Laboratories and reagent packers need 50 ml skirted tubes filled with watery liquids and closed with screw caps, at a pace that hand filling can't hold. We need a machine that fills and caps these tubes. Our buyers are integrators. Each stands the machine in one customer's room, with vibratory bowls beside it that deliver upright tubes at the front and caps at the rear. Filled tubes leave on the right, laid on their sides. Liquid comes from the customer's own line, so the machine must ask for more and stop before it runs dry. A later change of tube must not mean a new machine.

It works one shift a day indoors, at 15 to 30 °C, and is wiped down with water and mild detergent. The maker is a small packaging-machine builder with machining, fabrication, electrical assembly and test bays. Local suppliers offer castings, mouldings, gears, heat treatment, coating, rubber, pneumatics and drives.

| Item | Target or limit |
|---|---|
| Yearly volume | 40 machines |
| Tube | 29 mm diameter, 115 mm high |
| Cap | 35 mm diameter, 12 mm high, 24 ribs; 2.5 turns of 2 mm pitch |
| Output | 25 to 30 tubes a minute at 50 ml |
| Dose | 5 to 50 ml, within 1% |
| Closing torque | settable from 0.3 to 2 N m |
| Plan, without infeed and discharge | 1,550 x 1,550 mm at most |
| Infeed and discharge | each at most 600 mm beyond the body |
| Height | 2,000 mm at most |
| Mass | 550 kg at most; two people can move it on a level floor |
| Supply | 220 V single phase, 2 kW; air at 0.6 MPa |
| Stopping | an emergency stop, and any opened guard, stop all motion through two channels |
| Reach from outside | moving parts out of reach, or too weak to injure |

# The design

**What the numbers demand**

Thirty tubes a minute leaves 2.0 s for each, and 25 leaves 2.4 s. I plan 2.2 s: 0.7 s to move and 1.5 s to work. A full tube weighs about 64 g, so inertia and process forces set the loads. The hard ones are 50 ml through one nozzle in 1.2 s, and 2 N m on a smooth tube that wants to turn with its cap.

**1. Carry the tubes in a circle**

Loading, filling, cap placing, capping and exit need 311, 311, 220 and 220 mm between them for their heads. In a straight line that is 1,062 mm of the 1,550 allowed, and each station needs its own tube stop. On a pocket radius of 220 mm the same distances are chords of one 464 mm star wheel, and its pockets locate every tube. The infeed then lies in front and the exit on the right, as the site wants.

The stations stand 90, 90, 60 and 60 degrees apart. The largest step that reaches them all is 30 degrees, hence twelve pockets. The pockets after filling and capping hold the tube for a level check and a cap check.

**2. Step the wheel with a cam**

A servo could index the wheel, but would have to hold it by control in every dwell. A twelve-stop cam indexer locks it mechanically. At 1,400/15 = 93 rpm, its 270 degrees of drive take 0.48 s.

The wheel and what turns with it have under 0.3 kg m². At a peak of 5.5 x 0.524/0.48² = 12.5 rad/s², they need about 4 N m. A clutch set to 30 N m limits a jam to 30/0.22 = 136 N at the pocket. A toothed flag on the riser shows a tripped clutch. A bearing just under the hub takes the clamp's side load and centres the table.

**3. Meter through a hose**

A piston pump would add valves and seals to clean. In a peristaltic head the liquid touches only hose. Eight turns at 6.5 ml give about 50 ml, at a mean of 400 rpm.

The nozzle bore is 4 mm. With water, ρgr²/σ = 9,810 x 0.002²/0.072 = 0.55, below the 0.84 at which the bore would empty itself. The price is a fast jet: 42 ml/s through 12.6 mm² is 3.3 m/s.

The tank holds about 6.7 litres below its sensor's blind zone, or 134 full doses. That is five minutes, so its level sensor works the customer's supply valve through a socket in the floor.

**4. Hold the tube while the cap turns**

A suction cup takes each cap from a covered track and sets it on the tube. The capping servo gives 2.9 N m through a 5:1 reducer. Two and a half turns in 0.6 s need 250 rpm, and 500 is available. A 1 N/mm spring follows the thread down.

A rubber-lined 60 degree vee presses the tube into its pocket with 234 N. The vee holds 2 x 0.5 x 234 x 0.0145 = 3.4 N m and the pocket 0.2 x 234 x 0.0145 = 0.7, together 4.1 N m. If the rubber's friction falls to 0.35 when wet, 3.1 N m is left. Hence the clamp's 25 mm cylinder: the 150 N of a 20 mm one would then hold 1.96 N m, and the tube could slip.

**5. Force on each axis**

| Axis | Needed | Available |
|---|---|---|
| Wheel | 4 N m | 30 N m |
| Nozzle lift | 6 N weight | 75 N upward |
| Cap transfer, 1.1 kg | 80 mm in 0.3 s | 100 N, 300 mm/s |
| Cap lift | 3 N weight | 75 N upward |
| Clamp, to hold 2 N m | 115 N dry, 153 N wet | 234 N at 0.5 MPa |
| Capper lift, 8 kg | 79 N | 300 N upward |
| Spindle | 2 N m | 2.9 N m |
| Gate, 0.3 kg on a level slide | under 3 N | 30 N |
| Pusher | about 4 N | 30 N |
| Pump | hose torque, to be measured | 1.27 N m |

The lift's 8 kg at 0.25 m/s carry 0.25 J into air cushions rated at 1 J.

**6. Let tubes in singly and lay them down**

A linear feeder brings tubes upright along the track. A bevelled gate enters the nip between the first two. An ultrasonic sensor under the wheel confirms that a tube is seated before the wheel steps.

At the exit a fork pushes each tube into a wire chute that twists by 90 degrees. Its 6 degree fall is too flat for free sliding, but a chute steep enough for it would let full tubes run into each other. The fork therefore moves the whole row: 21 tubes, 1.35 kg, about 4 N at a friction of 0.3.

**7. One stiff deck carries everything**

A 20 mm aluminium plate under a 1.5 mm stainless skin ties the stations together. The wheel and its drive, about 800 N, sag a 1.09 m square plate by 0.0116 x 800 x 1.09²/51,600 = 0.2 mm. At 10 mm thick it would sag eight times as much. Locating holes are reamed in one jig.

The base is 60 x 60 x 2 mm stainless tube. On the level floor that the brief names, four casters carry about 550/4 = 138 kg each of their rated 200. Over a bump two diagonal ones can take nearly everything, 240 kg each for a 480 kg machine, so it must not be rolled over uneven floors. The guard is 30 mm tube with eight 8 mm polycarbonate doors.

**Making forty a year**

- Frames: sawn tube, welded. Threads in the 2 mm walls are rivet nuts.
- Sheet parts: laser cut and folded, with inner radii equal to thickness. Holes near bends are drilled afterwards.
- Wheel and guides: acetal, routed from stress-relieved plate. A new tube size needs a new cutting program, where a moulding would need a tool.
- Posts, towers and spindle parts: turned from bar. The spindle is 420 stainless, hardened at its nose.
- Tank and nozzle: 316 stainless; the nozzle and the tank's seams are polished.
- Bought: indexer, gearmotor, clutch, servos, reducer, pump head, cylinders, feeders, bearings, seals, sensors and controls.

**Leads and hoses**

Leads run on four trays under the deck and rise through six glands with slit inserts, or through a conduit to the screen and buttons. A clip on the capping head keeps weight and flexing off its plugs. Another, on the placer column, holds the leads and hoses that hang in loops to the moving cap lift. Air hoses are 4 to 8 mm. The product hose has an 8 mm bore.

**Assembly and service**

1. Weld the base; fit casters, deck plate and skin.
2. Stand posts, towers and glands on the deck.
3. Hang the index drive; fit collar and riser.
4. Centre the table on the riser's bearing; fit hub, wheel and guides.
5. Fit feeders, track, gate, pusher and chute.
6. Fit nozzle, pump, placer, clamp, shield and capper.
7. Fit trays and the wired gear plate.
8. Lower the welded guard onto four spigots; fit controls, tank, doors and base panels.

The tank comes off three knurled nuts without tools. Four lift-off panels open the base.

**Check against the brief**

- Volume: not shown. No part needs a dedicated mould or die, but each bay's hours for 40 machines must be worked out.
- Tube and cap: met. Pockets of 29.5 mm and a track of 30 mm take the 29 mm tube, the raised nozzle clears its rim by 38 mm, a groove of 35.6 x 12.5 mm takes the cap, and the chuck has 24 grooves.
- Output: 60/2.2 = 27 a minute by timing; to be tested.
- Dose: to be tested. At 5 ml only 4.6 rollers pass, so their starting position matters. Splash from the jet needs testing too.
- Torque: 2 N m is met by calculation, on wet rubber too. The tube's wall must be tested under the clamp's 234 N. The 0.3 N m end is to be tested.
- Plan: met, 1,312 mm wide over the handles and about 1,387 mm deep over the front controllers. Open doors need more room.
- Infeed and discharge: met, 302 and about 515 mm beyond the deck. The tunnels that reach calls for below bring them to about 582 and 542 mm, still within 600, and the tube bowl must then feed through the first one's outer 280 mm.
- Height: met, 1,800 mm.
- Mass: budget 420 kg, though a sum of the pieces comes nearer 480. That sum lacks the missing guards: band panels and roof in 8 mm polycarbonate add about 32 kg, and the tunnels more. So 550 kg isn't shown; to be summed with them and weighed, and moving it to be tried.
- Supply: ratings sum to 0.78 kW of motors, 0.12 of 24 V and 0.95 of feeders, 1.85 kW. Motors are rated by output, and losses above 0.15 kW would break the 2 kW limit, so the draw over a cycle must be worked out, then measured. Cylinders are sized at 0.5 MPa, so the air supply is met.
- Stopping: met by the circuit. The stop button, the eight door switches and a coded switch behind each base panel drop both contactors and a monitored double dump valve through two channels. A single valve that stuck would leave the cylinders under pressure, and the panels' key locks alone would stop nothing. A check valve holds the capping head. Run-down time is to be tested.
- Reach: missed. The band between deck and doors is open, and the wheel can push with 136 N there, the nozzle and the cap placer with 100 N. Gate and pusher need regulators set to 0.15 MPa, not in the model yet, to hold them to 30 N. The capper has a shield, but a finger fits through its tube arches, behind which the clamp closes with 59 N. Fixed polycarbonate panels must close this band. The guard is open on top too: over its 1,800 mm edge an arm reaches the capping head, whose top moves about 360 mm lower, so it needs a fixed roof. Tube track and chute need tunnels whose mouths lie 850 mm from the wheel, as ISO 13857 asks where an arm can enter; the cap track's cover already keeps a hand out. Still to be worked out is how the panels part round both tracks, the chute and the feeder's lead, and how they carry the tunnels.
- Refill and dry stop: met by the tank sensor and valve socket.
- Tubes laid down: met by the last chute frame, which turns them by the full 90 degrees; at 80 they would leave ten degrees short of lying. The tubes' run through this tight twist has to be tried. The last of a batch are slid out by hand, for which the chute's tunnel needs a lid with a switch in the two-channel loop.
- Later tube change: met for another diameter by bolted format parts, but the right guide comes out only after shield, clamp and a sensor rod. Another tube height also needs a new placer column, cap track posts, lift shafts, pusher fork and chute post, and a taller tube a new shield and new track hoops, which clear today's tube by 7 mm.
- Place of use: open. The base's heat in a 30 °C room must be worked out against its fan, the deck's seals tried with water and detergent, and the pump hose's life found for single-shift use.

The model below doesn't yet have the band panels, the roof, the regulators for gate and pusher, the tunnels and the lid with its switch. They hold up its release.

design.py (build123d, millimetres) builds the pieces and their assembly, and ends with product, the parts list, where each made piece names the folder of its shop programs. Part 1 of 6:

FILE: design.py
"""Rotary filling and screw-capping machine for 50 ml tubes: twelve pockets, 25 to 30 tubes a minute."""
import math
from collections import namedtuple

from build123d import *


# ---------------------------------------------------------------- sizes
PITCH = {3: 0.5, 4: 0.7, 5: 0.8, 6: 1, 8: 1.25, 10: 1.5, 12: 1, 15: 1, 32: 1.5}  # M12 and above are fine threads
CLEAR = {3: 3.4, 4: 4.5, 5: 5.5, 6: 6.6, 8: 9, 10: 11}
LEAD_IN, CENTRE_DEPTH = 0.5, 3
AIR_PORT = (9.73, 0.907, 6)  # G1/8, ISO 228: diameter, pitch, and the length of a fitting's thread

# The tube that the change parts are cut for: 50 ml, with a skirt to stand on
TUBE_D, TUBE_H, TUBE_CONE, CAP_D, CAP_H = 29, 115, 15, 35, 12
CAP_WALL, CAP_PITCH, CAP_TURNS, CAP_RIBS, CAP_RIB = 2, 2, 2.5, 24, (1.5, 0.6)  # the cap's thread and ribs
NECK_LEAD, MOUTH_LEAD, NECK_D, MOUTH_D = 1, 2, 28, 31.5  # plain lengths before either thread, which centre a cap as it is set down

# Base and deck
SIDE, HEIGHT, DECK_Z = 1240, 1800, 680  # square in plan
SKIN_T, SKIRT_H = 1.5, 24
DECK_SIDE, DECK_T = 1232, 20  # the plate under the skin
DECK_UNDER = DECK_Z - SKIN_T - DECK_T
BASE_SIDE, BASE_Z, BASE_TUBE, TUBE_WALL = 1210, 90, 60, 2
BASE_AXIS, BASE_SPAN = (BASE_SIDE - BASE_TUBE) / 2, BASE_SIDE - 2 * BASE_TUBE
SILL_Z, LINTEL_Z = BASE_Z + BASE_TUBE, DECK_UNDER - BASE_TUBE
CROSS_Y, FLOOR_CROSS_Y = 350, -200  # cross members
LUG_T, RIVET_NUT = 8, (6, 8)  # M4 nuts for the 2 mm walls, as set; their flush heads and bulges are left out
DECK_LUG, DECK_LUG_X, DECK_SCREW_IN = (60, 50), 250, 30
CASTER_PLATE, CASTER_AT, CASTER_PITCH, CASTER_TOP_T = 130, 530, 64, 3
CASTER_H, CASTER_WHEEL_D, CASTER_WHEEL_W, CASTER_TRAIL = BASE_Z - LUG_T, 63, 30, 25
FLOOR_SIDE, FLOOR_T = 1130, 1.5
FLOOR_Z = SILL_Z + FLOOR_T
FAN_AT, FAN_SIDE, FAN_PITCH, FAN_H, GRILLE_T = (-380, -380), 120, 105, 38, 10
VENT_AT, VENT_SLOT, VENT_PITCH, VENT_COUNT = (-385, 465), (90, 6), 14, 7  # the air leaves through a filter, beside the control gear
TRAY, TRAY_T, TRAY_DROP, TRAY_SLOT, TRAY_PITCH = (480, 110, 12), 1.5, 100, (30, 5), 60  # cable trays, hung under the deck
TRAY_AT = ((-205, 225, 0, (0, 3)), (305, 225, 0, (1, 2)), (-300, -75, 90, (0, 3)), (508, -75, 90, (0, 2)))  # x, y, turn, and the two holes that it hangs by
TRAY_HOLES = (300, 88)
ISOLATOR, ISOLATOR_AT, ISOLATOR_SCREWS, KNOB_D = (60, 100, 70), (500, 530, 515), 114, 48  # behind the rear panel
ISOLATOR_BRACKET, ISOLATOR_BRACKET_T = (70, 55, 155), 5
MAINS_AT, AIR_IN_AT, AIR_IN_D = (385, 500), (470, 270), 14  # in the floor
BOWL_SOCKET_AT, REFILL_SOCKET_AT = ((-250, -470), (-300, 500)), (-240, 500)  # for the tube bowl, the cap bowl and the product's supply valve
BOWL_PLUG_D, REFILL_PLUG_D = 14, 12  # the valve's plug is an M12 of IEC 61076-2-101, which fits no mains socket
EARTH_STUD_L, FLOOR_EARTH_AT, BOARD_EARTH_AT = 12, (470, 450), (-400, 770)
STUD_FLANGE = (6.5, 0.8)  # ISO 13918 PT, M5
PANEL_T, PANEL_GAP, PANEL_DEPTH = 1.5, 2, 20
PANEL_W, PANEL_H, PANEL_Z = BASE_SPAN - 2 * PANEL_GAP, LINTEL_Z - SILL_Z - 2 * PANEL_GAP, (LINTEL_Z + SILL_Z) / 2
LOCK_X, LOCK_Z, LOCK_D, LOCK_HEAD_D, LOCK_LUG = 442, 563, 18, 26, (40, 55)
LOCK_HOLE, LOCK_POINT = 20.5, 3  # a lock floats further than its panel can stray, and its point finds the lug
STUD_X, STUD_IN, STUD_D, STUD_H, STUD_HOLE = 400, 11, 5, 7, 7  # studs keep each panel's foot in its place
PANEL_REST = (15, 5.3, PANEL_GAP)  # DIN 7349; round each stud it carries the panel at the height of its locks
MAGNET_D, STRIKER_D, STRIKER_T = 20, 30, 2  # a magnet keeps an unlocked panel standing
PANEL_SWITCH, SWITCH_X, SWITCH_GAP = (36, 26, 13), 200, 5  # a coded switch behind each panel faces an actuator of the same size
SWITCH_IN, SWITCH_SCREWS = PANEL_T + 2 * PANEL_SWITCH[2] + SWITCH_GAP, [(x, 0) for x in (-11, 11)]

# Guard
GUARD_TUBE, MID_RAIL_Z = 30, 1120
GUARD_AXIS, GUARD_SPAN, GUARD_TOP = (SIDE - GUARD_TUBE) / 2, SIDE - 2 * GUARD_TUBE, HEIGHT - GUARD_TUBE
OPENING_H, OPENING_Z = GUARD_TOP - MID_RAIL_Z, (GUARD_TOP + MID_RAIL_Z) / 2
SLEEVE_D, SLEEVE_L = 8, GUARD_TUBE - TUBE_WALL  # sleeves keep bolts from crushing a tube
SPIGOT_D, SPIGOT_H, SPIGOT_SEAT, SPIGOT_PIN_Z = 24, 50, 22, 12  # 1 mm a side for the tube's tolerance and seam
SPIGOT_HOLE, SPIGOT_WELL, SPIGOT_SHIFT = 11, 19, (GUARD_TUBE - SPIGOT_D) / 2 - TUBE_WALL  # it is set to the welded guard, against the wall that is screwed to it
DOOR_T, DOOR_GAP, FRONT_DOOR_W, SIDE_DOOR_W = 8, 3, 444, 585
DOOR_H = OPENING_H - 2 * DOOR_GAP
HINGE_PITCH, HINGE_H, HINGE_T, HINGE_SCREWS, HINGE_AXIS, HINGE_DOOR_U, DOOR_SWING = 384, 50, 4, 30, (1.5, 5), 18, 170
BACKING, PANE_HOLE = (16, 46, 3), 5  # each hinge's screws pass the pane freely, into a steel plate
HANDLE_PITCH, HANDLE_IN, HANDLE_H = 96, 50, 36
CATCH_IN, CATCH_W, CATCH_PITCH, CATCH_N, CATCH_H, STRIKE_T = 45, 58, 40, 18, 14, 1
STRIKE_DEPTH, STRIKE_BOSS, STRIKE_SCREWS, STRIKE_SCREW_IN = 21, (28, 9, 6), 16, 16.5  # screwed through the pane
COLUMN_W, COLUMN_SPLIT_Z, COLUMN_T, COLUMN_TRAY = 252, 1458, 2, 55
COLUMN_X = GUARD_SPAN / 2 - COLUMN_W / 2
MULLION_X = COLUMN_X - COLUMN_W / 2 - GUARD_TUBE / 2
OPERATOR_H, LOWER_H = GUARD_TOP - COLUMN_SPLIT_Z - 1, COLUMN_SPLIT_Z - MID_RAIL_Z - 1
OPERATOR_Z, LOWER_Z = GUARD_TOP - OPERATOR_H / 2, MID_RAIL_Z + LOWER_H / 2
COLUMN_DEPTH, COVER_T, COVER_SCREW_IN, COVER_SCREW_Z = 170, 1.5, 44, 245
COVER_DEPTH, COVER_H = COLUMN_DEPTH - GUARD_TUBE - 2, OPENING_H + 1 + 2 * COVER_T
HATCH, HATCH_LID = (200, 560), (240, 600)  # in the column's back
HATCH_SCREWS = [(x, y) for x in (-111, 111) for y in (-280, 0, 280)]
SCREEN_Z, SCREEN, SCREEN_CUT, SCREEN_GLASS = 1672, (214, 158), (197, 141), (176, 122)  # cut-out of a 7-inch panel
SCREEN_LAMP, SCREEN_LAMP_AT, SCREEN_LAMP_PITCH = (7, 8), (82.5, 22), 12  # three status lamps
BUTTON_Z, BUTTON_PITCH, BUTTON_D = 1531, 72, 22  # IEC 60947-5-1 mounting hole, 22.5
NAME_PLATE, NAME_PLATE_Z, NAME_PLATE_SCREWS = (125, 85), 1230, (113, 73)
CONDUIT_AT, CONDUIT_D, CONDUIT_WALL, CONDUIT_FOOT_D, CONDUIT_FOOT_T, CONDUIT_PCD = (487, -478), 32, 1.5, 64, 4, 50
CONDUIT_H, CONDUIT_BORE, CONDUIT_WAY = OPENING_Z - COVER_H / 2 - DECK_Z - CONDUIT_FOOT_T, CONDUIT_D - 2 * CONDUIT_WALL, 26
BOARD_W, BOARD_H, BOARD_DEPTH, BOARD_POST = 234, 408, 28, 20  # the panel that carries the feeder controllers, and the post at its edge
BOARD_X, BOARD_Z = -GUARD_SPAN / 2 + BOARD_W / 2, MID_RAIL_Z - GUARD_TUBE - BOARD_H / 2
BOWL_CONTROL, BOWL_CONTROL_AT, BOWL_CONTROL_SCREWS = (56, 165, 110), (-460, 1010), (26, 190)
TRACK_CONTROL, TRACK_CONTROL_AT, TRACK_CONTROL_SCREWS = (60, 112, 75), (-543, 984), 128
GROMMET_AT, GROMMET_D, SMALL_GROMMET_D = (-480, 835), 26, 16
TIE_BAND, TIE_HEAD, TIE_LOOP, TIE_Z = (4.8, 1.3), (7.5, 6), 26, 735  # a cable tie gathers the leads over the front gland

# Wheel, table and guides. Angles run anticlockwise from +x; the wheel steps clockwise
WHEEL_AT, POCKETS, POCKET_R, POCKET_W = (80, -120), 12, 220, 29.5
WHEEL_D, WHEEL_T, WHEEL_Z = 464, 40, 900
REBATE_R, REBATE_DEPTH = 214, 20  # the rim is lowered, so that the clamp's vee reaches round a tube
LOAD, FILL, PLACE, CAP = 270, 180, 90, 30
HUB_D, HUB_T, HUB_PILOT, HUB_PCD, HUB_BOSS_D, HUB_BOSS_H, HUB_PLATE_T, DOWEL_D = 140, 14, 80, 120, 70, 6, 10, 6
HUB_Z, HUB_PILOT_H, DOWEL_ANGLE = WHEEL_Z - HUB_T - HUB_BOSS_H, 30, 30
RISER_D, RISER_END, RISER_END_L, KEY_W, KEY_H, KEY_L, KEY_SUNK = 50, 40, 50, 12, 8, 40, 5  # DIN 6885 keys 12 x 8, tight in P9 keyways under set screws
RISER_BEARING, RISER_SEAT, RISER_WASHER = (40, 68, 15), 40.02, (50, 40.1, 2.5)  # 6008 on an m5 seat, under a DIN 988 washer; it centres the table
RISER_BEARING_Z = HUB_Z - RISER_WASHER[2] - RISER_BEARING[2]
TABLE_SEAT = RISER_BEARING[1] + 0.03  # the outer ring finds its height in it, and is set there with retaining compound
COLLAR_D, COLLAR_H, COLLAR_FLANGE_D, COLLAR_FLANGE_T, COLLAR_PCD, COLLAR_SEAL = 70, 22, 92, 5, 81, (62, 7)
COLLAR_RING, COLLAR_RECESS = (58, 2), (62.2, 1.5)  # O-ring on the deck, squeezed by a quarter
TOWER_RING, CONDUIT_RING = (26, 2), (32, 2)  # O-rings that lie in holes of the skin
TABLE_TOP, TABLE_T, TABLE_R = 875, 10, 300
TABLE_WINDOW, TABLE_WINDOW_Y, TABLE_SPOKE_W, TABLE_SPOKES = (60, 185), -120, 40, (30, 150, 270)
TABLE_FRONT, TABLE_LOBE_X, TABLE_EXIT_Y, CLAMP_LOBE = 305, 166, (-275, -45), (350, 70)
GUIDE_Z, GUIDE_T, GUIDE_IN_R = 902, 40, 235
GUIDE_TOP = GUIDE_Z + GUIDE_T
GUIDE_LOBE_X, CLAMP_SLOT, CLAMP_SLOT_R = 165, (56, 22), 288
BLOCK_X, BLOCK_FRONT, BLOCK_R, BLOCK_GAP = (109, 305), -310, 15, 5
LANE_Y, LANE_W, FUNNEL = -125, 31, (260, 15)  # the straight lane from the wheel to the chute; where its funnel ends, and its angle
POST_D, SPACER_D, SPACER_SPIGOT, SPACER_BORE, GUIDE_HOLE, GUIDE_POST_R = 25, 20, 14, 8.5, 14.1, 270
SPACER_PILOT, PILOT_PLAY = (12, 9), 0.05  # pilots stand in reamed holes
SPACER_TOP = GUIDE_TOP + 0.2  # the spigots stand proud of the faced guides
LARGE_WASHER, COLLAR_WASHER, SPIGOT_WASHER, INDEX_WASHER = (24, 8.4, 2), (9, 4.3, 0.8), (16, 8.4, 1.6), (20, 10.5, 2)  # ISO 7093 and ISO 7089
SHIELD_WASHER = (18, 6.4, 1.6)  # ISO 7093; it spreads the screw's load on the polycarbonate
HEAD_WASHER = (23, 8.4, 4)  # DIN 6340; it bridges the pilot of a lift shaft
LOCK_WASHER = {6: (10.8, 6.5, 1.8), 8: (13.5, 8.7, 2.5)}  # wedge-locking pairs
LEFT_POSTS, RIGHT_POSTS, BLOCK_POSTS = (225, 170, 105), (75, 8), ((135, -280), (285, -255))
STRIPPER_T, STRIPPER_W, STRIPPER_X, STRIPPER_HOOK, STRIPPER_SCREWS = 4, 30, (157, 290), (15, 38), (205, 255)

# Index drive, under the deck
INDEX_SPACER_D, INDEX_SPACER_H, INDEX_PILOT, INDEX_TAP = 30, 110, (16, 5), 28  # each spacer is piloted in the deck and in the housing
INDEX_TOP = DECK_UNDER - INDEX_SPACER_H
INDEX_X, INDEX_W, INDEX_H, INDEX_CENTRES, INDEX_CAM_D = (-180, 110), 220, 180, 110, 25  # cam indexer, size 110
INDEX_BOLTS = [(x, y) for x in (-155, 85) for y in (-85, 85)]
INDEX_FLANGE_D, INDEX_FLANGE_H, INDEX_PCD, INDEX_ROLLER_R = 130, 15, 110, 70
WORM_BOLTS = [(x, y) for x in (-35, 35) for y in (-72, 72)]
CLUTCH_H, CLUTCH_FLANGE_T, CLUTCH_RING = 65, 12, (96, 51, 56)
WHEEL_FLAG_R, WHEEL_FLAG_ROOT, WHEEL_FLAG_TOOTH = 55, 40, 8  # on the riser, behind the clutch
TRIP_BRACKET, TRIP_BRACKET_T, TRIP_R, TRIP_DROP, SENSE_GAP = (50, 50, 40), 4, 75, 25, 1.5
TRIP_SCREWS = [(x, 34) for x in (-15, 15)]
RISER_Z = INDEX_TOP + INDEX_FLANGE_H + CLUTCH_H - RISER_END_L
RISER_L = HUB_Z + RISER_END_L - RISER_Z
FLAG_R, FLAG_HUB_R, FLAG_T, FLAG_OUT, DWELL_BRACKET_T = 45, 26, 10, 20, 4
DWELL_SCREWS = [(x, -25) for x in (-15, 15)]

# Tube track, linear feeder and escapement
TRACK_BAR, TRACK_START, TRACK_L, TRACK_SIDE_T, TRACK_SIDE_H = (30, 15), 237, 565, 2, 86
TRACK_STEP, TRACK_GAP = 1, 2  # the tubes step down onto the table, and the track shakes clear of it
TRACK_SIDE_BACK = 5  # the sides end behind the gate, so that it closes against nothing
TRACK_Z, TRACK_WINDOW, TRACK_SINK_D = TABLE_TOP + TRACK_STEP - TRACK_BAR[1], (36, 30), 13.5
TRACK_NOTCH = TRACK_BAR[0] / 2 + TRACK_SIDE_T + 2
HOOP_FIRST, HOOP_PITCH, HOOP_W, HOOP_H, HOOP_T, WIRE_D, TRACK_WIRE_Z = 99, 230, 56, 145, 4, 6, 118
FEEDER_Y, FEEDER_PLATE, FEEDER_PLATE_T, FEEDER_PLATE_Y = -610, (116, 230), 10, -612
FEEDER_FEET = [(x, y) for x in (-42, 42) for y in (-90, 55)]
FEEDER_PLATE_SCREWS = [(x, y) for x in (-42, 42) for y in (17, 97)]
FEEDER_TOP_SCREWS, FEEDER_LEAN = (-20, 100), 15
GATE_AT, GATE_STROKE, GATE_T, GATE_H, GATE_REACH, GATE_SIDE = (-65, -275), 40, 3, 18, 18, 37  # under the table and the guide; shut, its tip is 7 short of where two tubes touch
GATE_Z, GATE_ARM_W, GATE_CORNER, UNDER_TABLE_GAP = 880, 20, 4, 3
GATE_BEVEL, GATE_LAND = 30, 0.5  # the bevel is tangent to the waiting tube, half a millimetre off it
QUEUE_SENSOR_AT, QUEUE_SPAN = (5, -520), 4 * TUBE_D  # the low sensor sees the seventh tube of the queue, the high one the eleventh
SEAT_SENSOR_R, SEAT_BLOCK, SEAT_BLOCK_R, SEAT_SCREW_PITCH, SEAT_SINK_D = 175, (22, 48), 156, 30, 11.2  # under the wheel, 30 from the wall of a tube that is home in its pocket

# Compact guided air cylinders of the MGP pattern
Guided = namedtuple("Guided", "bore w t rod rod_pitch piston_rod plate taps nose dead holes screw seat")
SMALL = Guided(16, 64, 30, 10, 46, 8, (62, 25, 8), (54, 16), 13, 33, (24, 5), 4, (8, 4.5))
LARGE = Guided(25, 93, 42, 16, 64, 12, (91, 38, 10), (78, 26), 16, 37, (34, 17), 5, (9.5, 5.5))

UNDER_TABLE = TABLE_TOP - TABLE_T - SMALL.t / 2  # the axis of those that hang under the table

# Filling
NOZZLE_D, NOZZLE_L, NOZZLE_TIP_Z = 10, 68, 1028  # its upper end takes 8 mm hose; lowered, it stays over the liquid
NOZZLE_BORE, NOZZLE_INLET, NOZZLE_TIP = 4, 8, (5.6, 12)  # water's skin holds in a bore under 5; the tip is coned, so that no drop hangs on it
NOZZLE_STROKE, NOZZLE_ARM_Z, NOZZLE_ARM_W, ARM_T = 50, 1060, 22, 8
STAND_AT, STAND_PITCH, STAND_D, STAND_H, STAND_TIE = (-250, 10), 70, 18, 630, (96, 26, 12)
STAND_BLOCK, STAND_BLOCK_Z = (100, 40, 80), 1076
NOZZLE_LIFT_AT = (STAND_AT[0], STAND_AT[1] - STAND_BLOCK[1] / 2 - SMALL.t / 2)
COLUMN_D, PUMP_AT, PUMP_COLUMN_H, PUMP_RISE, PUMP_AHEAD, PUMP_BRACKET, PUMP_BRACKET_T = 30, (-265, -165), 285, 80, 45, (110, 70, 130), 5
PUMP_HEAD, PUMP_SCREWS = (120, 125, 55), [(x, y) for x in (-46, 46) for y in (-36, 36)]
PUMP_COLUMN_SCREWS = [(x, 0) for x in (-8, 8)]
SERVO_SIDE, SERVO_FLANGE_T, SERVO_PILOT, SERVO_PCD, SERVO_SHAFT, SERVO_SHAFT_L = 60, 7, 50, 70, 14, 30  # 60 mm servo flange
PUMP_SERVO_L, CAPPER_SERVO_L = 125, 100
TANK_W, TANK_L, TANK_H, TANK_T, TANK_Y, TANK_Z, TANK_BACK_H, TANK_STUDS = 200, 400, 122, 3, 100, 960, 157, (-150, 0, 150)
TANK_FALL, TANK_OUTLET_AT, TANK_INLET_AT, TANK_SENSOR_AT = 1, (60, -175), (60, 165), (60, 90)  # it falls to its outlet, and is topped up through its lid
SPOUT_L, SPOUT_WALL, TANK_STUD_L, TANK_SENSOR_DIP = 25, 1.5, 16, 10

# Cap track and placer, in the station's frame: x is the radius
TRANSFER_STROKE, PICK_STROKE, CUP_H, CUP_SQUEEZE = 80, 30, 33, 2
CAP_SET_Z = TABLE_TOP + TUBE_H + CAP_WALL + round(CAP_TURNS * CAP_PITCH)
NEST_R, CAP_TRACK, CAP_TRACK_END, CAP_GROOVE, CAP_FEEDER_R = POCKET_R + TRANSFER_STROKE, (60, 30), 740, (35.6, 12.5), 565
CAP_TRACK_SCREWS = [(CAP_FEEDER_R - y, 0) for y in FEEDER_TOP_SCREWS]
NEST_SENSOR, NEST_SENSOR_Y, NEST_SENSOR_Z = (8, 1, 40), 21, CAP_SET_Z - CAP_H / 2  # M8 x 1; it looks through the wall at the side of the cap in the nest
CAP_SENSOR_R = (NEST_R, 578)  # a second one, at the ninth cap, watches the queue
CAP_GROOVE_R = NEST_R + (CAP_GROOVE[0] - CAP_D) / 2  # a cap that is pushed into the groove's round end lies right under the cup
CAP_COVER_R, CAP_COVER_T, CAP_COVER_SLOT = NEST_R + CAP_D / 2 + 1.5, 3, (340, 530, 10)
CAP_COVER_SCREWS = [(r, y) for r in (335, 530, 725) for y in (-24, 24)]
CAP_TRACK_Z, COUNTERBORE_D, COUNTERBORE_DEPTH = CAP_SET_Z - CAP_H + CAP_GROOVE[1] - CAP_TRACK[1], 11, 7
CUP_PLATE_Z, TRANSFER_Z = CAP_SET_Z + PICK_STROKE + CUP_H - CUP_SQUEEZE, 1165
ADAPTER_R, ADAPTER_Z, ADAPTER, TOOL_PLATE = NEST_R + SMALL.t / 2, 1076, (70, 106, 10), (68, 26)
PLACER_AT, PLACER_COLUMN_H, SHELF, SHELF_T, SHELF_Y = (394, -81), 500, (120, 142), 20, -38
FOOT_D, FOOT_T, FOOT_BOSS_D, FOOT_H, FOOT_PCD = 76, 10, 46, 45, 61
COLUMN_NECK_D, COLUMN_FLAT, FOOT_SCREW_Z, FOOT_DOWEL_D = 25, (1.5, 12), 30, 6  # the shelf lies on a shoulder, and both set screws bear on flats
CLIP_REACH, CLIP_BORE, CLIP_T = 40, 16, 2

# Capper and clamp, in the station's frame
CAPPER_STROKE, FLOAT_STROKE, CLAMP_STROKE, REDUCER_RATIO = 50, 20, 20, 5  # a chuck that lands on the cap's ribs floats 13
LIFT_R, LIFT_PITCH, SHAFT_D, SHAFT_L, SHAFT_PILOT = 365, 100, 20, 580, (14, 14)
TOWER_D, TOWER_H, TOWER_FLANGE_D, TOWER_FLANGE_T, TOWER_PCD, TOWER_PILOT, TOWER_BORE = 44, 100, 72, 10, 58, (25, 8), 21
BUSHING_D, BUSHING_L, WIPER_T, WIPER_LIP = 32, 80, 7, 3  # LM20LUU; a wiper's lip stands above its seat
LIFT_SIDE, LIFT_L, LIFT_BORE, LIFT_ROD, LIFT_SCREWS = 45, 87, 32, 16, 34
LIFT_PORT_BOSS, THROTTLE, THROTTLE_OUTLET = (15, 10), (14, 26), 22
HEAD_Z, HEAD_T, YOKE, HEAD_CLIP_R = 1142, 15, (40, 140), 362
YOKE_TOP = HEAD_Z - SHAFT_L
BEARING, BEARING_GAP = (17, 35, 10), 20  # 6003-2RS
SPINDLE_SEAL, SPINDLE_SEAL_DEPTH, HEAD_BORE = (32, 7), 11, 26  # DIN 3760 AS 22 x 32 x 7, under the lower bearing
BEARING_SPAN = 2 * BEARING[2] + BEARING_GAP
HOUSING_D, HOUSING_H, HOUSING_PILOT, HOUSING_BORE, HOUSING_FLANGE, HOUSING_PCD = 58, 104, (42, 3), 32, (80, 8), 50
BEARING_Z = HEAD_Z + HEAD_T - HOUSING_PILOT[1]
REDUCER_Z, REDUCER_L = BEARING_Z + HOUSING_H, 80
NOSE_D, NOSE_L, STEM_D, STEM_BORE_L, SPINDLE_L, SPINDLE_THREAD, STUB_L = 22, 50, 12, 42, 116, 15, 17
STEM_PLAY, SLOT_COVER = 0.15, (2, 36, 1.5)  # the play lets the chuck find the cap; a sleeve keeps the grease in the slots
SPINDLE_Z, COUPLING, COUPLING_Z, COUPLING_WAY, COUPLING_SCREW = BEARING_Z - NOSE_L, (30, 35), 1205, 8, (10.5, 6)  # its screws lie off the axis
CHUCK_Z, CHUCK_D, CHUCK_H, LINER, STEM_L, PIN_D, PIN_L, PIN_UP = 1030, 48, 34, (42, 10), 60, 5, 20, 12
LINER_BORE, LINER_GROOVE, LINER_LEAD, BEARING_SEAT = CAP_D - 2 * CAP_RIB[1] + 0.3, (2.5, CAP_D / 2 + 0.3), 2, BEARING[0] + 0.01  # seat m5
SPRING_WIRE, SPRING_D, SPRING_COILS, SPRING_FREE = 1.5, 20, 7, 58  # 1 N/mm: 20 to 31 N on the cap
SPRING_FITTED = SPINDLE_Z - CHUCK_Z - CHUCK_H
CLAMP_R, JAW_T, JAW_W, JAW_Z, CLAMP_MET = 280, 6, 52, 923, 14  # the pad meets the tube with 6 mm of stroke to spare
PAD_T, PAD_VEE, PAD_WALL, PAD_REACH, PAD_ROOT, PAD_LIP = 15, 60, 6, 5, 19, 3  # a rubber lining, backed all round and caught behind two lips
VEE_FRONT, VEE_SCREWS, CLAMP_BLOCK, CLAMP_BLOCK_R, CLAMP_BLOCK_SCREWS = 1.5, 36, (40, 60), 325, 36
CLAMP_GAP = 3  # between the clamp's cylinder and the guide
CLAMP_Z = GUIDE_TOP + CLAMP_GAP

# A clear shield round clamp and chuck, and a sleeve that comes down through its roof, in the station's frame
SHIELD_T, SHIELD_X, SHIELD_W, SHIELD_H, SHIELD_RISE, SHIELD_LAP = 8, (161, 302), 174, 100, 3, 4  # it stands on the guide, and rises clear of the wheel
SHIELD_TUBE_WAY, SHIELD_CLAMP_WAY, SHIELD_CORNER = (180, 227, 61), (98, 48), 5
SHIELD_POST_AT, SHIELD_WALL_SCREWS, SHIELD_ROOF_SCREWS, SHIELD_TAP = [(270, y) for y in (-60, 60)], (25, 80), (190, 250), (4, 14)
CHUCK_SLEEVE_D, CHUCK_SLEEVE_WALL, CHUCK_SLEEVE_WAY, SLEEVE_FLANGE, SLEEVE_SCREWS = 63.5, 1.5, 70, (72, 3), 58
SHIELD_TOP = GUIDE_TOP + SHIELD_H

# Sensor stands
SENSOR_D, SENSOR_L, SENSOR_R, SENSOR_BLOCK, SENSOR_REACH = 12, 60, 268, (74, 20), 48
SENSOR_ROD_D, SENSOR_ROD_H, SENSOR_NECK_D, SENSOR_NECK_L, SENSOR_ROD_WAY = 20, 290, 12, 75, 20.5
SENSOR_Z, SENSOR_ANGLES, TUBE_SENSOR_AT, TUBE_SENSOR_Z = 1113, (150, 0), (-283, -291), 957

# Pusher: its fork moves each capped tube, upright, from the last pocket into the chute
PUSHER_AT, PUSHER_STROKE, FORK_T, FORK_SPINE, FORK_TIP = (163, -160), 150, 5, (-225, -205), -104
FORK_FINGERS = ((877, 884), (982, 991))  # at the tube's foot and at its cap

# Discharge chute, along its own axis
CHUTE_AT, CHUTE_FALL, CHUTE_L, CHUTE_WIRES = (388, WHEEL_AT[1] + LANE_Y), 6, 748, (19, 42)
CHUTE_FRAMES = ((57, 0), (157, 0), (333, 0), (493, -45), (651, -90))  # distance, twist; the first two stand on the foot
CHUTE_FRAME, CHUTE_FRAME_T, CHUTE_WINDOW, CHUTE_STRAIGHT, WIRE_BEND_R = (64, 152), 5, (26, 68), 14, 18  # the window stands back from the wires
TOP_WIRE, TOP_FLARE = 62, (-5, 40, 14)  # a wire keeps the caps from riding up on each other; the start, end and rise of its mouth
CHUTE_FLARE, CHUTE_BULGE = (22, 6), 1  # the wires open at the mouth, and keep their gap through the twist
CHUTE_POST_X, CHUTE_POST_D, CHUTE_POST_H, CHUTE_FOOT, CHUTE_FOOT_T = 480, 40, 150, (130, 70), 10
CHUTE_SCREWS = [(x, 0) for x in (-11, 11)]
CHUTE_POST_SCREWS = [(y, x) for x, y in CHUTE_SCREWS]

# Control gear behind the rear panel
GEAR_PLATE, GEAR_PLATE_T, GEAR_Z, GEAR_SCREWS = (900, 370), 4, 355, (870, 330)
UPPER_ROW, LOWER_ROW, AIR_ROW = 90, -105, -10
DIN_RAIL_L, DIN_RAIL_X, DIN_RAIL_SCREWS = 520, -140, (-240, 0, 240)
DRIVES = {"Inverter": (360, 70, 140, 130), "Pump drive": (270, 45, 150, 150), "Capper drive": (195, 45, 150, 150)}  # x, width, height, depth
FILTER_X, FILTER = 260, (90, 60, 45)
CAP_CONTROL_X, CAP_CONTROL = 372, (70, 100, 100)
AIR_GEAR = {"Valve bank": (-40, 220, 70, 60), "Air regulator": (-335, 120, 130, 55), "Ejector": (150, 50, 70, 30), "Clamp regulator": (-212, 40, 70, 50)}
MODULES = {  # row, x, width, height, depth
    "Controller": (UPPER_ROW, 20, 160, 90, 80), "Mains terminals": (UPPER_ROW, -95, 48, 60, 50), "Signal terminals": (UPPER_ROW, -210, 156, 60, 50),
    "Safety relay": (UPPER_ROW, -320, 45, 100, 115),
    "Power supply": (LOWER_ROW, 70, 50, 120, 115), "Second contactor": (LOWER_ROW, -30, 45, 80, 85), "First contactor": (LOWER_ROW, -110, 45, 80, 85),
    "Breaker": (LOWER_ROW, -280, 36, 85, 75), "Earth terminal": (LOWER_ROW, -345, 24, 60, 50),
}
GLANDS = {"front": (-292, -345), "left": (-345, -70), "rear": (250, 270), "right": (530, 130), "middle": (-140, -200), "feeder": (-40, 440)}
GLAND_THREAD, GLAND_BORE, GLAND_H, GLAND_PCD, GLAND_SLIT = 32, 27, 26, 18, 0.2
GLAND_CABLES = {  # the diameter in each way of a gland's insert: the middle one, then seven round it
    "front": (7, 3.5, 6, 6, 3.5, 7, 3, 7), "left": (3.5, 3.5, 3.5, 6, 4, 3.5, 7, 4), "rear": (4, 4, 3.5, 4, 4, 3.5, 0, 4), "right": (7, 3, 6, 3.5, 3.5, 4, 4, 0),
    "middle": (0, 3.5, 4, 4, 3.5, 3.5, 3.5, 3.5), "feeder": (0, 0, 0, 7, 0, 3.5, 3.5, 0),
}


# ---------------------------------------------------------------- places
def polar(r, angle, centre=(0, 0)):
    return (centre[0] + r * math.cos(math.radians(angle)), centre[1] + r * math.sin(math.radians(angle)))


def circle_of(pcd, count, start=45, centre=(0, 0)):
    return [polar(pcd / 2, start + k * 360 / count, centre) for k in range(count)]


def corners(w, h, centre=(0, 0)):
    return [(centre[0] + i * w / 2, centre[1] + j * h / 2) for i in (-1, 1) for j in (-1, 1)]


def shifted(spots, by):
    return [(x + by[0], y + by[1]) for x, y in spots]


def facing(origin, way, x=None):
    """A place whose z points along way."""
    return Plane(origin, x_dir=x, z_dir=way).location


def point(place, *at):
    return tuple(round(v, 3) for v in (place * Pos(*at)).position)


def heading(place, way=(0, 0, 1)):
    return tuple(round(v, 6) for v in (place * Pos(*way)).position - place.position)


def level(spots, z, place=Pos()):
    return [place * Pos(x, y, z) for x, y in spots]


def station(angle):
    """The frame of a station: on the wheel's axis at floor level, x outward through its pocket."""
    return WHEEL * Rot(0, 0, angle)


def on_deck(place, spots):
    return [point(place, x, y, 0)[:2] for x, y in spots]


def guided_holes(kind, stroke):
    """A guided cylinder's four fixing holes: across it, and back from the face of its plate."""
    across, first = kind.holes
    return [(s * across / 2, -kind.nose - first - back) for s in (-1, 1) for back in (0, 24 if stroke <= 30 else 44 if stroke <= 100 else 110)]


UP, DOWN, LEFT, RIGHT, FRONT, REAR = (0, 0, 1), (0, 0, -1), (-1, 0, 0), (1, 0, 0), (0, -1, 0), (0, 1, 0)
OVER = Rot(180, 0, 0)
SIDES = [Rot(0, 0, 90 * k) for k in range(4)]  # front, right, rear, left
WHEEL = Pos(*WHEEL_AT, 0)
FRONT_DOORS = [(-GUARD_SPAN / 2, 1, FRONT_DOOR_W), (MULLION_X - GUARD_TUBE / 2, -1, FRONT_DOOR_W)]  # hinge line, hand, width
SIDE_DOORS = [(-GUARD_SPAN / 2, 1, SIDE_DOOR_W), (GUARD_SPAN / 2, -1, SIDE_DOOR_W)]
HINGE_HOLES = [i * HINGE_PITCH / 2 + j * HINGE_SCREWS / 2 for i in (-1, 1) for j in (-1, 1)]
PLATE_TAPS, JAW_TAPS = corners(*SMALL.taps), corners(*LARGE.taps)
GLAND_WAYS = [(0, 0), *circle_of(GLAND_PCD, 7, 0)]
LEFT_POST_AT, RIGHT_POST_AT = ([polar(GUIDE_POST_R, a) for a in angles] for angles in (LEFT_POSTS, RIGHT_POSTS))
TABLE_POST_AT = [*LEFT_POST_AT, *RIGHT_POST_AT, *BLOCK_POSTS]
LANE_NEAR, LANE_FAR = LANE_Y - LANE_W / 2, LANE_Y + LANE_W / 2
STRIPPER_SCREW_AT = [(x, LANE_NEAR - STRIPPER_W / 2) for x in STRIPPER_SCREWS]
TABLE_TAPS = [(x + back, y + across) for (x, y), stroke in ((GATE_AT, GATE_STROKE), (PUSHER_AT, PUSHER_STROKE)) for across, back in guided_holes(SMALL, stroke)]
CLAMP_BLOCK_AT = [(CLAMP_BLOCK_R, s * CLAMP_BLOCK_SCREWS / 2) for s in (-1, 1)]
SPIGOT_AT = [point(side, -GUARD_AXIS, SPIGOT_SHIFT - GUARD_AXIS, 0)[:2] for side in SIDES]
SENSOR_ROD_AT = [polar(SENSOR_R, a) for a in SENSOR_ANGLES]
STAND_ROD_AT = [(-STAND_PITCH / 2, 0), (STAND_PITCH / 2, 0)]
LIFT_SHAFT_AT = [(LIFT_R, -LIFT_PITCH / 2), (LIFT_R, LIFT_PITCH / 2)]
NOZZLE_AT = polar(POCKET_R, FILL, WHEEL_AT)
FEEDER_PLATE_AT = (WHEEL_AT[0], FEEDER_PLATE_Y)
DECK_SCREW_AT = [point(side, x, -BASE_SPAN / 2 + DECK_SCREW_IN, 0)[:2] for side in SIDES for x in (-DECK_LUG_X, DECK_LUG_X)]
TOWER_SCREW_AT = on_deck(station(CAP), [at for shaft in LIFT_SHAFT_AT for at in circle_of(TOWER_PCD, 4, 45, shaft)])
LIFT_SCREW_AT = on_deck(station(CAP), corners(LIFT_SCREWS, LIFT_SCREWS, (LIFT_R, 0)))
FOOT_SCREW_AT = on_deck(station(PLACE), circle_of(FOOT_PCD, 4, 45, PLACER_AT))
FOOT_DOWEL_AT = on_deck(station(PLACE), circle_of(FOOT_PCD, 2, 0, PLACER_AT))
PUMP_FOOT_AT = shifted([(y, x) for x, y in PUMP_COLUMN_SCREWS], PUMP_AT)
TOWER_AT, INDEX_BOLT_AT = on_deck(station(CAP), LIFT_SHAFT_AT), shifted(INDEX_BOLTS, WHEEL_AT)
CAP_FEEDER_AT = station(PLACE) * Pos(CAP_FEEDER_R, 0, 0) * Rot(0, 0, 90)
CAP_POST_AT = on_deck(CAP_FEEDER_AT, FEEDER_FEET)
SEAT_SCREWS = [(SEAT_BLOCK_R, s * SEAT_SCREW_PITCH / 2) for s in (-1, 1)]
SLEEVE_SCREW_AT = corners(SLEEVE_SCREWS, SLEEVE_SCREWS)
CHUTE_POST_AT = (CHUTE_POST_X, CHUTE_AT[1])
TRIP_SCREW_AT = shifted(TRIP_SCREWS, polar(TRIP_R, 90, WHEEL_AT))
TRAYS = [Pos(x, y, DECK_UNDER - TRAY_DROP) * Rot(0, 0, turn) * OVER for x, y, turn, _ in TRAY_AT]
TRAY_SCREW_AT = [on_deck(place, corners(*TRAY_HOLES))[k] for place, (*_, used) in zip(TRAYS, TRAY_AT) for k in used]
DECK_POST_AT = [*shifted(TABLE_POST_AT, WHEEL_AT), *shifted(STAND_ROD_AT, STAND_AT), TUBE_SENSOR_AT, QUEUE_SENSOR_AT, *shifted(CHUTE_POST_SCREWS, CHUTE_POST_AT)]
DECK_TAPS = {  # threads that are reached from above, through the skin
    4: circle_of(COLLAR_PCD, 4, 45, WHEEL_AT),
    5: circle_of(CONDUIT_PCD, 3, 90, CONDUIT_AT),
    6: [*TOWER_SCREW_AT, *FOOT_SCREW_AT],
    8: [*SPIGOT_AT, *shifted(FEEDER_PLATE_SCREWS, FEEDER_PLATE_AT)],
    GLAND_THREAD: list(GLANDS.values()),
}
DECK_HOLES = {CLEAR[6]: [*PUMP_FOOT_AT, *CAP_POST_AT], CLEAR[8]: DECK_POST_AT, RISER_D + 4: [WHEEL_AT]}
DECK_FITS = {INDEX_PILOT[0]: INDEX_BOLT_AT, TOWER_PILOT[0]: TOWER_AT, FOOT_DOWEL_D: FOOT_DOWEL_AT}  # reamed in one jig: they put wheel, capper and placer in line
SKIN_HOLES = {
    CLEAR[10]: INDEX_BOLT_AT, FOOT_DOWEL_D + 1: FOOT_DOWEL_AT,
    TOWER_RING[0] + 2 * TOWER_RING[1] + 0.4: TOWER_AT, CONDUIT_RING[0] + 2 * CONDUIT_RING[1] + 0.4: [CONDUIT_AT],
}


# ---------------------------------------------------------------- features
STAND = (Align.CENTER, Align.CENTER, Align.MIN)
CUT = Mode.SUBTRACT


def slab(w, h, z0, z1, at=(0, 0), mode=Mode.ADD):
    with Locations((*at, z0)):
        Box(w, h, z1 - z0, align=STAND, mode=mode)


def disc(d, z0, z1, at=(0, 0), mode=Mode.ADD):
    with Locations((*at, z0)):
        Cylinder(d / 2, z1 - z0, align=STAND, mode=mode)


def boss(d, length, *places, mode=Mode.ADD):
    with Locations(*places):
        Cylinder(d / 2, length, align=STAND, mode=mode)


def holes(d, places, depth=None):
    with Locations(*places):
        Hole(d / 2, depth)


def half_section(*points):
    """The half section (radius, z) of a round piece."""
    with BuildSketch(Plane.XZ, mode=Mode.PRIVATE) as section:
        Polygon(*points, align=None)
    return section.sketch


def turned(*points, mode=Mode.ADD):
    revolve(half_section(*points), Axis.Z, mode=mode)


def blind_taps(size, depth, places):
    """Threads of that depth, with the tap drill three pitches deeper."""
    core, end = (size - PITCH[size]) / 2, depth + 3 * PITCH[size]
    section = half_section((0, 0), (size / 2, 0), (size / 2, -depth), (core, -depth), (core, -end), (0, -end - 0.6 * core))
    with Locations(*places):
        add(Solid.revolve(section.face(), 360, Axis.Z), mode=CUT)


def centre_hole(z):
    turned((0, z), (0, z - CENTRE_DEPTH), (CENTRE_DEPTH * math.tan(math.radians(30)), z), mode=CUT)


def break_ends(part, *rims):
    """Lead-in chamfers on the round edges (diameter, z)."""
    round_edges = part.edges().filter_by(GeomType.CIRCLE)
    chamfer([e for e in round_edges for d, z in rims if abs(e.radius - d / 2) < 1e-3 and (e.arc_center - Vector(0, 0, z)).length < 1e-3], LEAD_IN)


def tube_section(size, plane=Plane.XY):
    with BuildSketch(plane, mode=Mode.PRIVATE) as section:
        RectangleRounded(size, size, tube_radius(size))
        RectangleRounded(size - 2 * TUBE_WALL, size - 2 * TUBE_WALL, tube_radius(size) - TUBE_WALL, mode=CUT)
    return section.sketch


def tube_radius(size):
    return 4 if size == BASE_TUBE else 3


def flange(t, height, length, edge, outward):
    """A flange that rises at an inner radius of t; edge is the middle of its outer face at z = 0."""
    with BuildSketch(Plane(edge, x_dir=outward, z_dir=Vector(outward).cross(Vector(UP))), mode=Mode.PRIVATE) as section:
        with BuildLine():
            Polyline((0, 2 * t), (0, height), (-t, height), (-t, 2 * t))
            RadiusArc((-t, 2 * t), (-2 * t, t), t)
            Line((-2 * t, t), (-2 * t, 0))
            RadiusArc((-2 * t, 0), (0, 2 * t), -2 * t)
        make_face()
    extrude(section.sketch, length / 2, both=True)


def tray(w, h, depth, t):
    """A sheet with four flanges and relieved corners."""
    slab(w - 4 * t, h - 4 * t, 0, t)
    for s in (-1, 1):
        flange(t, depth, h - 4 * t, (s * w / 2, 0, 0), (s, 0, 0))
        flange(t, depth, w - 4 * t, (0, s * h / 2, 0), (0, s, 0))


def rounded_slab(w, h, r, z0, z1, at=(0, 0), mode=Mode.ADD):
    with BuildSketch(Plane.XY.offset(z0), mode=Mode.PRIVATE) as outline:
        with Locations(at):
            RectangleRounded(w, h, r)
    extrude(outline.sketch, z1 - z0, mode=mode)


def span(x0, x1, y0, y1, mode=Mode.ADD):
    with Locations(((x0 + x1) / 2, (y0 + y1) / 2)):
        Rectangle(abs(x1 - x0), abs(y1 - y0), mode=mode)


def round_at(r, at, mode=Mode.ADD):
    with Locations(at):
        Circle(r, mode=mode)


def nearest(sketch, *spots):
    return [sketch.vertices().sort_by_distance((*at, 0))[0] for at in spots]


# ---------------------------------------------------------------- base
def make_base_leg():
    with BuildPart() as leg:
        extrude(tube_section(BASE_TUBE), DECK_UNDER - BASE_Z)
    return leg.part


def make_isolator_bracket():
    (w, foot, h), t = ISOLATOR_BRACKET, ISOLATOR_BRACKET_T
    with BuildPart() as bracket:
        slab(w, foot - 2 * t, 0, t, (0, t + foot / 2))
        flange(t, h, w, (0, 0, 0), FRONT)
        holes(4, [facing((0, 0, LINTEL_Z - ISOLATOR_AT[2] + s * ISOLATOR_SCREWS / 2), FRONT) for s in (-1, 1)], 2 * t)
    return bracket.part


def make_base_rail():
    with BuildPart() as rail:
        extrude(tube_section(BASE_TUBE, Plane.YZ), BASE_SPAN / 2, both=True)
    return rail.part


def sleeve_holes(spots):
    """A sleeve passes the tube's front wall and bears on the rear one."""
    places = [facing((x, 0, z), REAR) for x, z in spots]
    holes(CLEAR[5], places)
    holes(SLEEVE_D + 0.1, places, GUARD_TUBE)


def make_upright():
    with BuildPart() as upright:
        extrude(tube_section(GUARD_TUBE), LINTEL_Z - FLOOR_Z)
        sleeve_holes([(0, GEAR_Z + s * GEAR_SCREWS[1] / 2 - FLOOR_Z) for s in (-1, 1)])
    return upright.part


def make_caster_plate():
    with BuildPart() as plate:
        rounded_slab(CASTER_PLATE, CASTER_PLATE, 8, 0, LUG_T)
        holes(6, corners(CASTER_PITCH, CASTER_PITCH))
    return plate.part


def make_deck_lug():
    with BuildPart() as lug:
        with BuildSketch() as outline:
            span(-DECK_LUG[0] / 2, DECK_LUG[0] / 2, 0, DECK_LUG[1])
            fillet(outline.vertices().group_by(Axis.Y)[-1], 10)
        extrude(amount=LUG_T)
        holes(CLEAR[10], [(0, DECK_SCREW_IN)])
    return lug.part


def make_lock_lug():
    with BuildPart() as lug:
        with BuildSketch() as outline:
            span(-LOCK_LUG[0] / 2, LOCK_LUG[0] / 2, -LOCK_LUG[1], 0)
            fillet(outline.vertices().group_by(Axis.Y)[0], 10)
        extrude(amount=LUG_T)
        holes(8, [(0, LOCK_Z - LINTEL_Z)])
    return lug.part

def make_switch_lug():
    with BuildPart() as lug:
        slab(*LOCK_LUG, 0, LUG_T, (0, -LOCK_LUG[1] / 2))
        holes(4, shifted(SWITCH_SCREWS, (0, LOCK_Z - LINTEL_Z)))
    return lug.part


def make_floor():
    with BuildPart() as floor:
        with BuildSketch():
            Rectangle(FLOOR_SIDE, FLOOR_SIDE)
            with Locations(*corners(2 * BASE_AXIS, 2 * BASE_AXIS)):
                Rectangle(BASE_TUBE + 2, BASE_TUBE + 2, mode=CUT)
            with Locations(FAN_AT, VENT_AT), GridLocations(VENT_PITCH, 0, VENT_COUNT, 1):
                SlotOverall(*VENT_SLOT, rotation=90, mode=CUT)
        extrude(amount=FLOOR_T)
        holes(CLEAR[4], [at for centre in (FAN_AT, VENT_AT) for at in corners(FAN_PITCH, FAN_PITCH, centre)])
        holes(16.5, [MAINS_AT, *BOWL_SOCKET_AT, REFILL_SOCKET_AT])
        holes(AIR_IN_D + 0.5, [AIR_IN_AT])
    return floor.part


def make_cable_tray():
    """Folded face down; the leads lie on it, tied through its slots."""
    (length, w, side), t = TRAY, TRAY_T
    with BuildPart() as channel:
        slab(length, w - 4 * t, 0, t)
        for s in (-1, 1):
            flange(t, side, length, (0, s * w / 2, 0), (0, s, 0))
        with BuildSketch():
            with GridLocations(TRAY_PITCH, w / 2, length // TRAY_PITCH, 2):
                SlotOverall(*TRAY_SLOT)
        extrude(amount=t, mode=CUT)
        holes(CLEAR[6], corners(*TRAY_HOLES))
    return channel.part


def make_service_panel():
    with BuildPart() as panel:
        tray(PANEL_W, PANEL_H, PANEL_DEPTH, PANEL_T)
        holes(LOCK_HOLE, [(s * LOCK_X, LOCK_Z - PANEL_Z) for s in (-1, 1)])
        holes(CLEAR[4], shifted(SWITCH_SCREWS, (-SWITCH_X, LOCK_Z - PANEL_Z)))
        holes(STUD_HOLE, [facing((s * STUD_X, -PANEL_H / 2, STUD_IN), FRONT) for s in (-1, 1)], 2 * PANEL_T)
    return panel.part


def make_rear_panel():
    with BuildPart() as panel:
        add(make_service_panel())
        holes(KNOB_D + 6, [(ISOLATOR_AT[0], ISOLATOR_AT[2] - PANEL_Z)])
    return panel.part


def make_deck_plate():
    with BuildPart() as plate:
        slab(DECK_SIDE, DECK_SIDE, 0, DECK_T)
        for d, spots in (*DECK_TAPS.items(), *DECK_HOLES.items(), *DECK_FITS.items(), (CONDUIT_WAY, [CONDUIT_AT]), (10, DECK_SCREW_AT), (6, [*TRIP_SCREW_AT, *TRAY_SCREW_AT]), (5, LIFT_SCREW_AT)):
            holes(d, spots)
    return plate.part


def make_deck_skin():
    """Folded face down, so its y is the deck's -y."""
    with BuildPart() as skin:
        tray(SIDE, SIDE, SKIRT_H, SKIN_T)
        for d, spots in (*((size + 1.2, spots) for size, spots in DECK_TAPS.items()), *DECK_HOLES.items(), *SKIN_HOLES.items()):
            holes(d, [(x, -y) for x, y in spots])
    return skin.part


# ---------------------------------------------------------------- guard
def hinge_holes(foot_z, ways):
    holes(RIVET_NUT[0], [facing(Vector(way) * GUARD_TUBE / 2 + Vector(0, 0, OPENING_Z + v - foot_z), way) for way in ways for v in HINGE_HOLES], 2 * TUBE_WALL)


def catch_holes(doors, way):
    along = [x + hand * (DOOR_GAP + w - CATCH_IN) + s * CATCH_PITCH / 2 for x, hand, w in doors for s in (-1, 1)]
    holes(RIVET_NUT[0], [facing((x, CATCH_N - GUARD_TUBE / 2, way[2] * GUARD_TUBE / 2), way) for x in along], 2 * TUBE_WALL)


def guard_post(hinged):
    with BuildPart() as post:
        extrude(tube_section(GUARD_TUBE), GUARD_TOP - DECK_Z)
        hinge_holes(DECK_Z, hinged)
        holes(CLEAR[5], [facing((0, GUARD_TUBE / 2, SPIGOT_PIN_Z), REAR)], 2 * TUBE_WALL)
    return post.part


def make_guard_post():
    return guard_post((FRONT, LEFT))


def make_column_post():
    return guard_post((FRONT,))


def make_mullion():
    with BuildPart() as mullion:
        extrude(tube_section(GUARD_TUBE), OPENING_H)
        hinge_holes(MID_RAIL_Z, (FRONT,))
    return mullion.part


def top_rail(doors):
    with BuildPart() as rail:
        extrude(tube_section(GUARD_TUBE, Plane.YZ), SIDE / 2 + 1, both=True)
        for s in (-1, 1):
            split(bisect_by=Plane((s * GUARD_AXIS, 0, 0), z_dir=(s, 1, 0)), keep=Keep.BOTTOM)
        catch_holes(doors, DOWN)
    return rail.part


def make_top_rail():
    return top_rail(SIDE_DOORS)


def make_front_top_rail():
    return top_rail(FRONT_DOORS)


def make_top_beam():
    with BuildPart() as beam:
        extrude(tube_section(GUARD_TUBE, Plane.YZ), GUARD_SPAN / 2, both=True)
    return beam.part


def make_mid_rail():
    with BuildPart() as rail:
        add(make_top_beam())
        catch_holes(SIDE_DOORS, UP)
    return rail.part


def make_front_mid_rail():
    with BuildPart() as rail:
        add(make_top_beam())
        holes(RIVET_NUT[0], [facing((BOWL_CONTROL_AT[0] + s * BOWL_CONTROL_SCREWS[0] / 2, -GUARD_TUBE / 2, 0), FRONT) for s in (-1, 1)], 2 * TUBE_WALL)
    return rail.part


def make_spigot():
    with BuildPart() as spigot:
        disc(SPIGOT_D, 0, SPIGOT_H)
        chamfer(spigot.edges().sort_by(Axis.Z)[-1], 2)
        disc(SPIGOT_HOLE, 0, SPIGOT_H, mode=CUT)
        disc(SPIGOT_WELL, SPIGOT_SEAT, SPIGOT_H, mode=CUT)
        boss(5, SPIGOT_D, facing((0, 0, SPIGOT_PIN_Z), REAR), mode=CUT)
    return spigot.part


def door(width, strikes):
    """strikes: the edges that carry one, 1 for the top and -1 for the foot."""
    with BuildPart() as pane:
        rounded_slab(width, DOOR_H, 2, 0, DOOR_T, (width / 2, 0))
        holes(PANE_HOLE, [(HINGE_DOOR_U - DOOR_GAP, v) for v in HINGE_HOLES])
        holes(PANE_HOLE, [(width - CATCH_IN + s * STRIKE_SCREWS / 2, edge * (DOOR_H / 2 - STRIKE_SCREW_IN)) for edge in strikes for s in (-1, 1)])
        holes(CLEAR[6], [(width - HANDLE_IN, s * HANDLE_PITCH / 2) for s in (-1, 1)])
    return pane.part


def make_front_door():
    return door(FRONT_DOOR_W, (1,))


def make_side_door():
    return door(SIDE_DOOR_W, (1, -1))


def make_hinge_backing():
    with BuildPart() as plate:
        rounded_slab(*BACKING[:2], 3, 0, BACKING[2])
        holes(4, [(0, s * HINGE_SCREWS / 2) for s in (-1, 1)])
    return plate.part


def cover_holes(y):
    holes(RIVET_NUT[0], [facing((s * COLUMN_W / 2, y, COVER_SCREW_IN), (s, 0, 0)) for s in (-1, 1)], 2 * COLUMN_T)


def make_operator_panel():
    with BuildPart() as panel:
        tray(COLUMN_W, OPERATOR_H, COLUMN_TRAY, COLUMN_T)
        rounded_slab(*SCREEN_CUT, 1, 0, COLUMN_T, (0, SCREEN_Z - OPERATOR_Z), CUT)
        holes(BUTTON_D + 0.5, [(k * BUTTON_PITCH, BUTTON_Z - OPERATOR_Z) for k in (-1, 0, 1)])
        cover_holes(OPENING_Z + COVER_SCREW_Z - OPERATOR_Z)
    return panel.part


def make_lower_panel():
    with BuildPart() as panel:
        tray(COLUMN_W, LOWER_H, COLUMN_TRAY, COLUMN_T)
        holes(CLEAR[3], corners(*NAME_PLATE_SCREWS, (0, NAME_PLATE_Z - LOWER_Z)))
        cover_holes(OPENING_Z - COVER_SCREW_Z - LOWER_Z)
    return panel.part


def make_column_cover():
    width = COLUMN_W + 2 * COVER_T
    with BuildPart() as cover:
        tray(width, COVER_H, COVER_DEPTH, COVER_T)
        holes(CLEAR[4], [facing((x, y, COLUMN_DEPTH - COVER_SCREW_IN), RIGHT) for x, y in corners(width, 2 * COVER_SCREW_Z)], 2 * COVER_T)
        rounded_slab(*HATCH, 10, 0, COVER_T, mode=CUT)
        holes(RIVET_NUT[0], HATCH_SCREWS, 2 * COVER_T)
        holes(GROMMET_D, [facing((CONDUIT_AT[0] - COLUMN_X, -COVER_H / 2, COLUMN_DEPTH - SIDE / 2 - CONDUIT_AT[1]), FRONT)], 2 * COVER_T)
        holes(SMALL_GROMMET_D, [facing((0, COVER_H / 2, COLUMN_DEPTH / 2), REAR)], 2 * COVER_T)  # way in for the door switches' cables
    return cover.part


def make_hatch_lid():
    with BuildPart() as lid:
        rounded_slab(*HATCH_LID, 8, 0, COVER_T)
        holes(CLEAR[4], HATCH_SCREWS)
    return lid.part


def make_name_plate():
    with BuildPart() as plate:
        rounded_slab(*NAME_PLATE, 3, 0, 1)
        holes(CLEAR[3], corners(*NAME_PLATE_SCREWS))
    return plate.part


def make_controller_panel():
    def seen_from_behind(x, z):
        return (BOARD_X - x, z - BOARD_Z)

    with BuildPart() as panel:
        tray(BOARD_W, BOARD_H, BOARD_DEPTH, COLUMN_T)
        holes(RIVET_NUT[0], [seen_from_behind(*at) for at in corners(*BOWL_CONTROL_SCREWS, BOWL_CONTROL_AT)[::2]])
        holes(RIVET_NUT[0], [seen_from_behind(TRACK_CONTROL_AT[0], TRACK_CONTROL_AT[1] + s * TRACK_CONTROL_SCREWS / 2) for s in (-1, 1)])
        holes(GROMMET_D, [seen_from_behind(*GROMMET_AT)])
    return panel.part


def make_panel_post():
    with BuildPart() as post:
        extrude(tube_section(BOARD_POST), BOARD_H)
    return post.part


def make_conduit():
    with BuildPart() as conduit:
        disc(CONDUIT_D, 0, CONDUIT_H)
        holes(CONDUIT_BORE, [(0, 0)])
    return conduit.part


def make_conduit_foot():
    with BuildPart() as foot:
        disc(CONDUIT_FOOT_D, 0, CONDUIT_FOOT_T)
        holes(CONDUIT_BORE, [(0, 0)])
        holes(CLEAR[5], circle_of(CONDUIT_PCD, 3, 90))
    return foot.part


# ---------------------------------------------------------------- posts and spacers
def post(d, length, foot=None, head=None):
    """A length of bright bar, tapped (size, depth) at either end."""
    with BuildPart() as bar:
        disc(d, 0, length)
        break_ends(bar, (d, 0), (d, length))
        if foot:
            blind_taps(*foot, [OVER])
        if head:
            blind_taps(*head, [Pos(0, 0, length)])
    return bar.part


def sleeve(d, bore, length):
    with BuildPart() as bush:
        disc(d, 0, length)
        break_ends(bush, (d, 0), (d, length))
        holes(bore, [(0, 0)])
    return bush.part


POST_TAP, CAP_POST_TAP = (8, 20), (6, 16)


def make_table_post():
    return post(POST_D, TABLE_TOP - TABLE_T - DECK_Z, POST_TAP, POST_TAP)


def make_stand_rod():
    return post(STAND_D, STAND_H, POST_TAP, POST_TAP)


def make_pump_column():
    """Two screws at each end keep the pump from swinging."""
    with BuildPart() as bar:
        add(post(COLUMN_D, PUMP_COLUMN_H))
        blind_taps(6, 16, [*level(PUMP_COLUMN_SCREWS, PUMP_COLUMN_H), *level([(y, x) for x, y in PUMP_COLUMN_SCREWS], 0, OVER)])
    return bar.part


def make_cap_track_post():
    """One under each foot of the cap track's feeder."""
    return post(POST_D, CAP_TRACK_Z - FEEDER_H - DECK_Z, CAP_POST_TAP, CAP_POST_TAP)
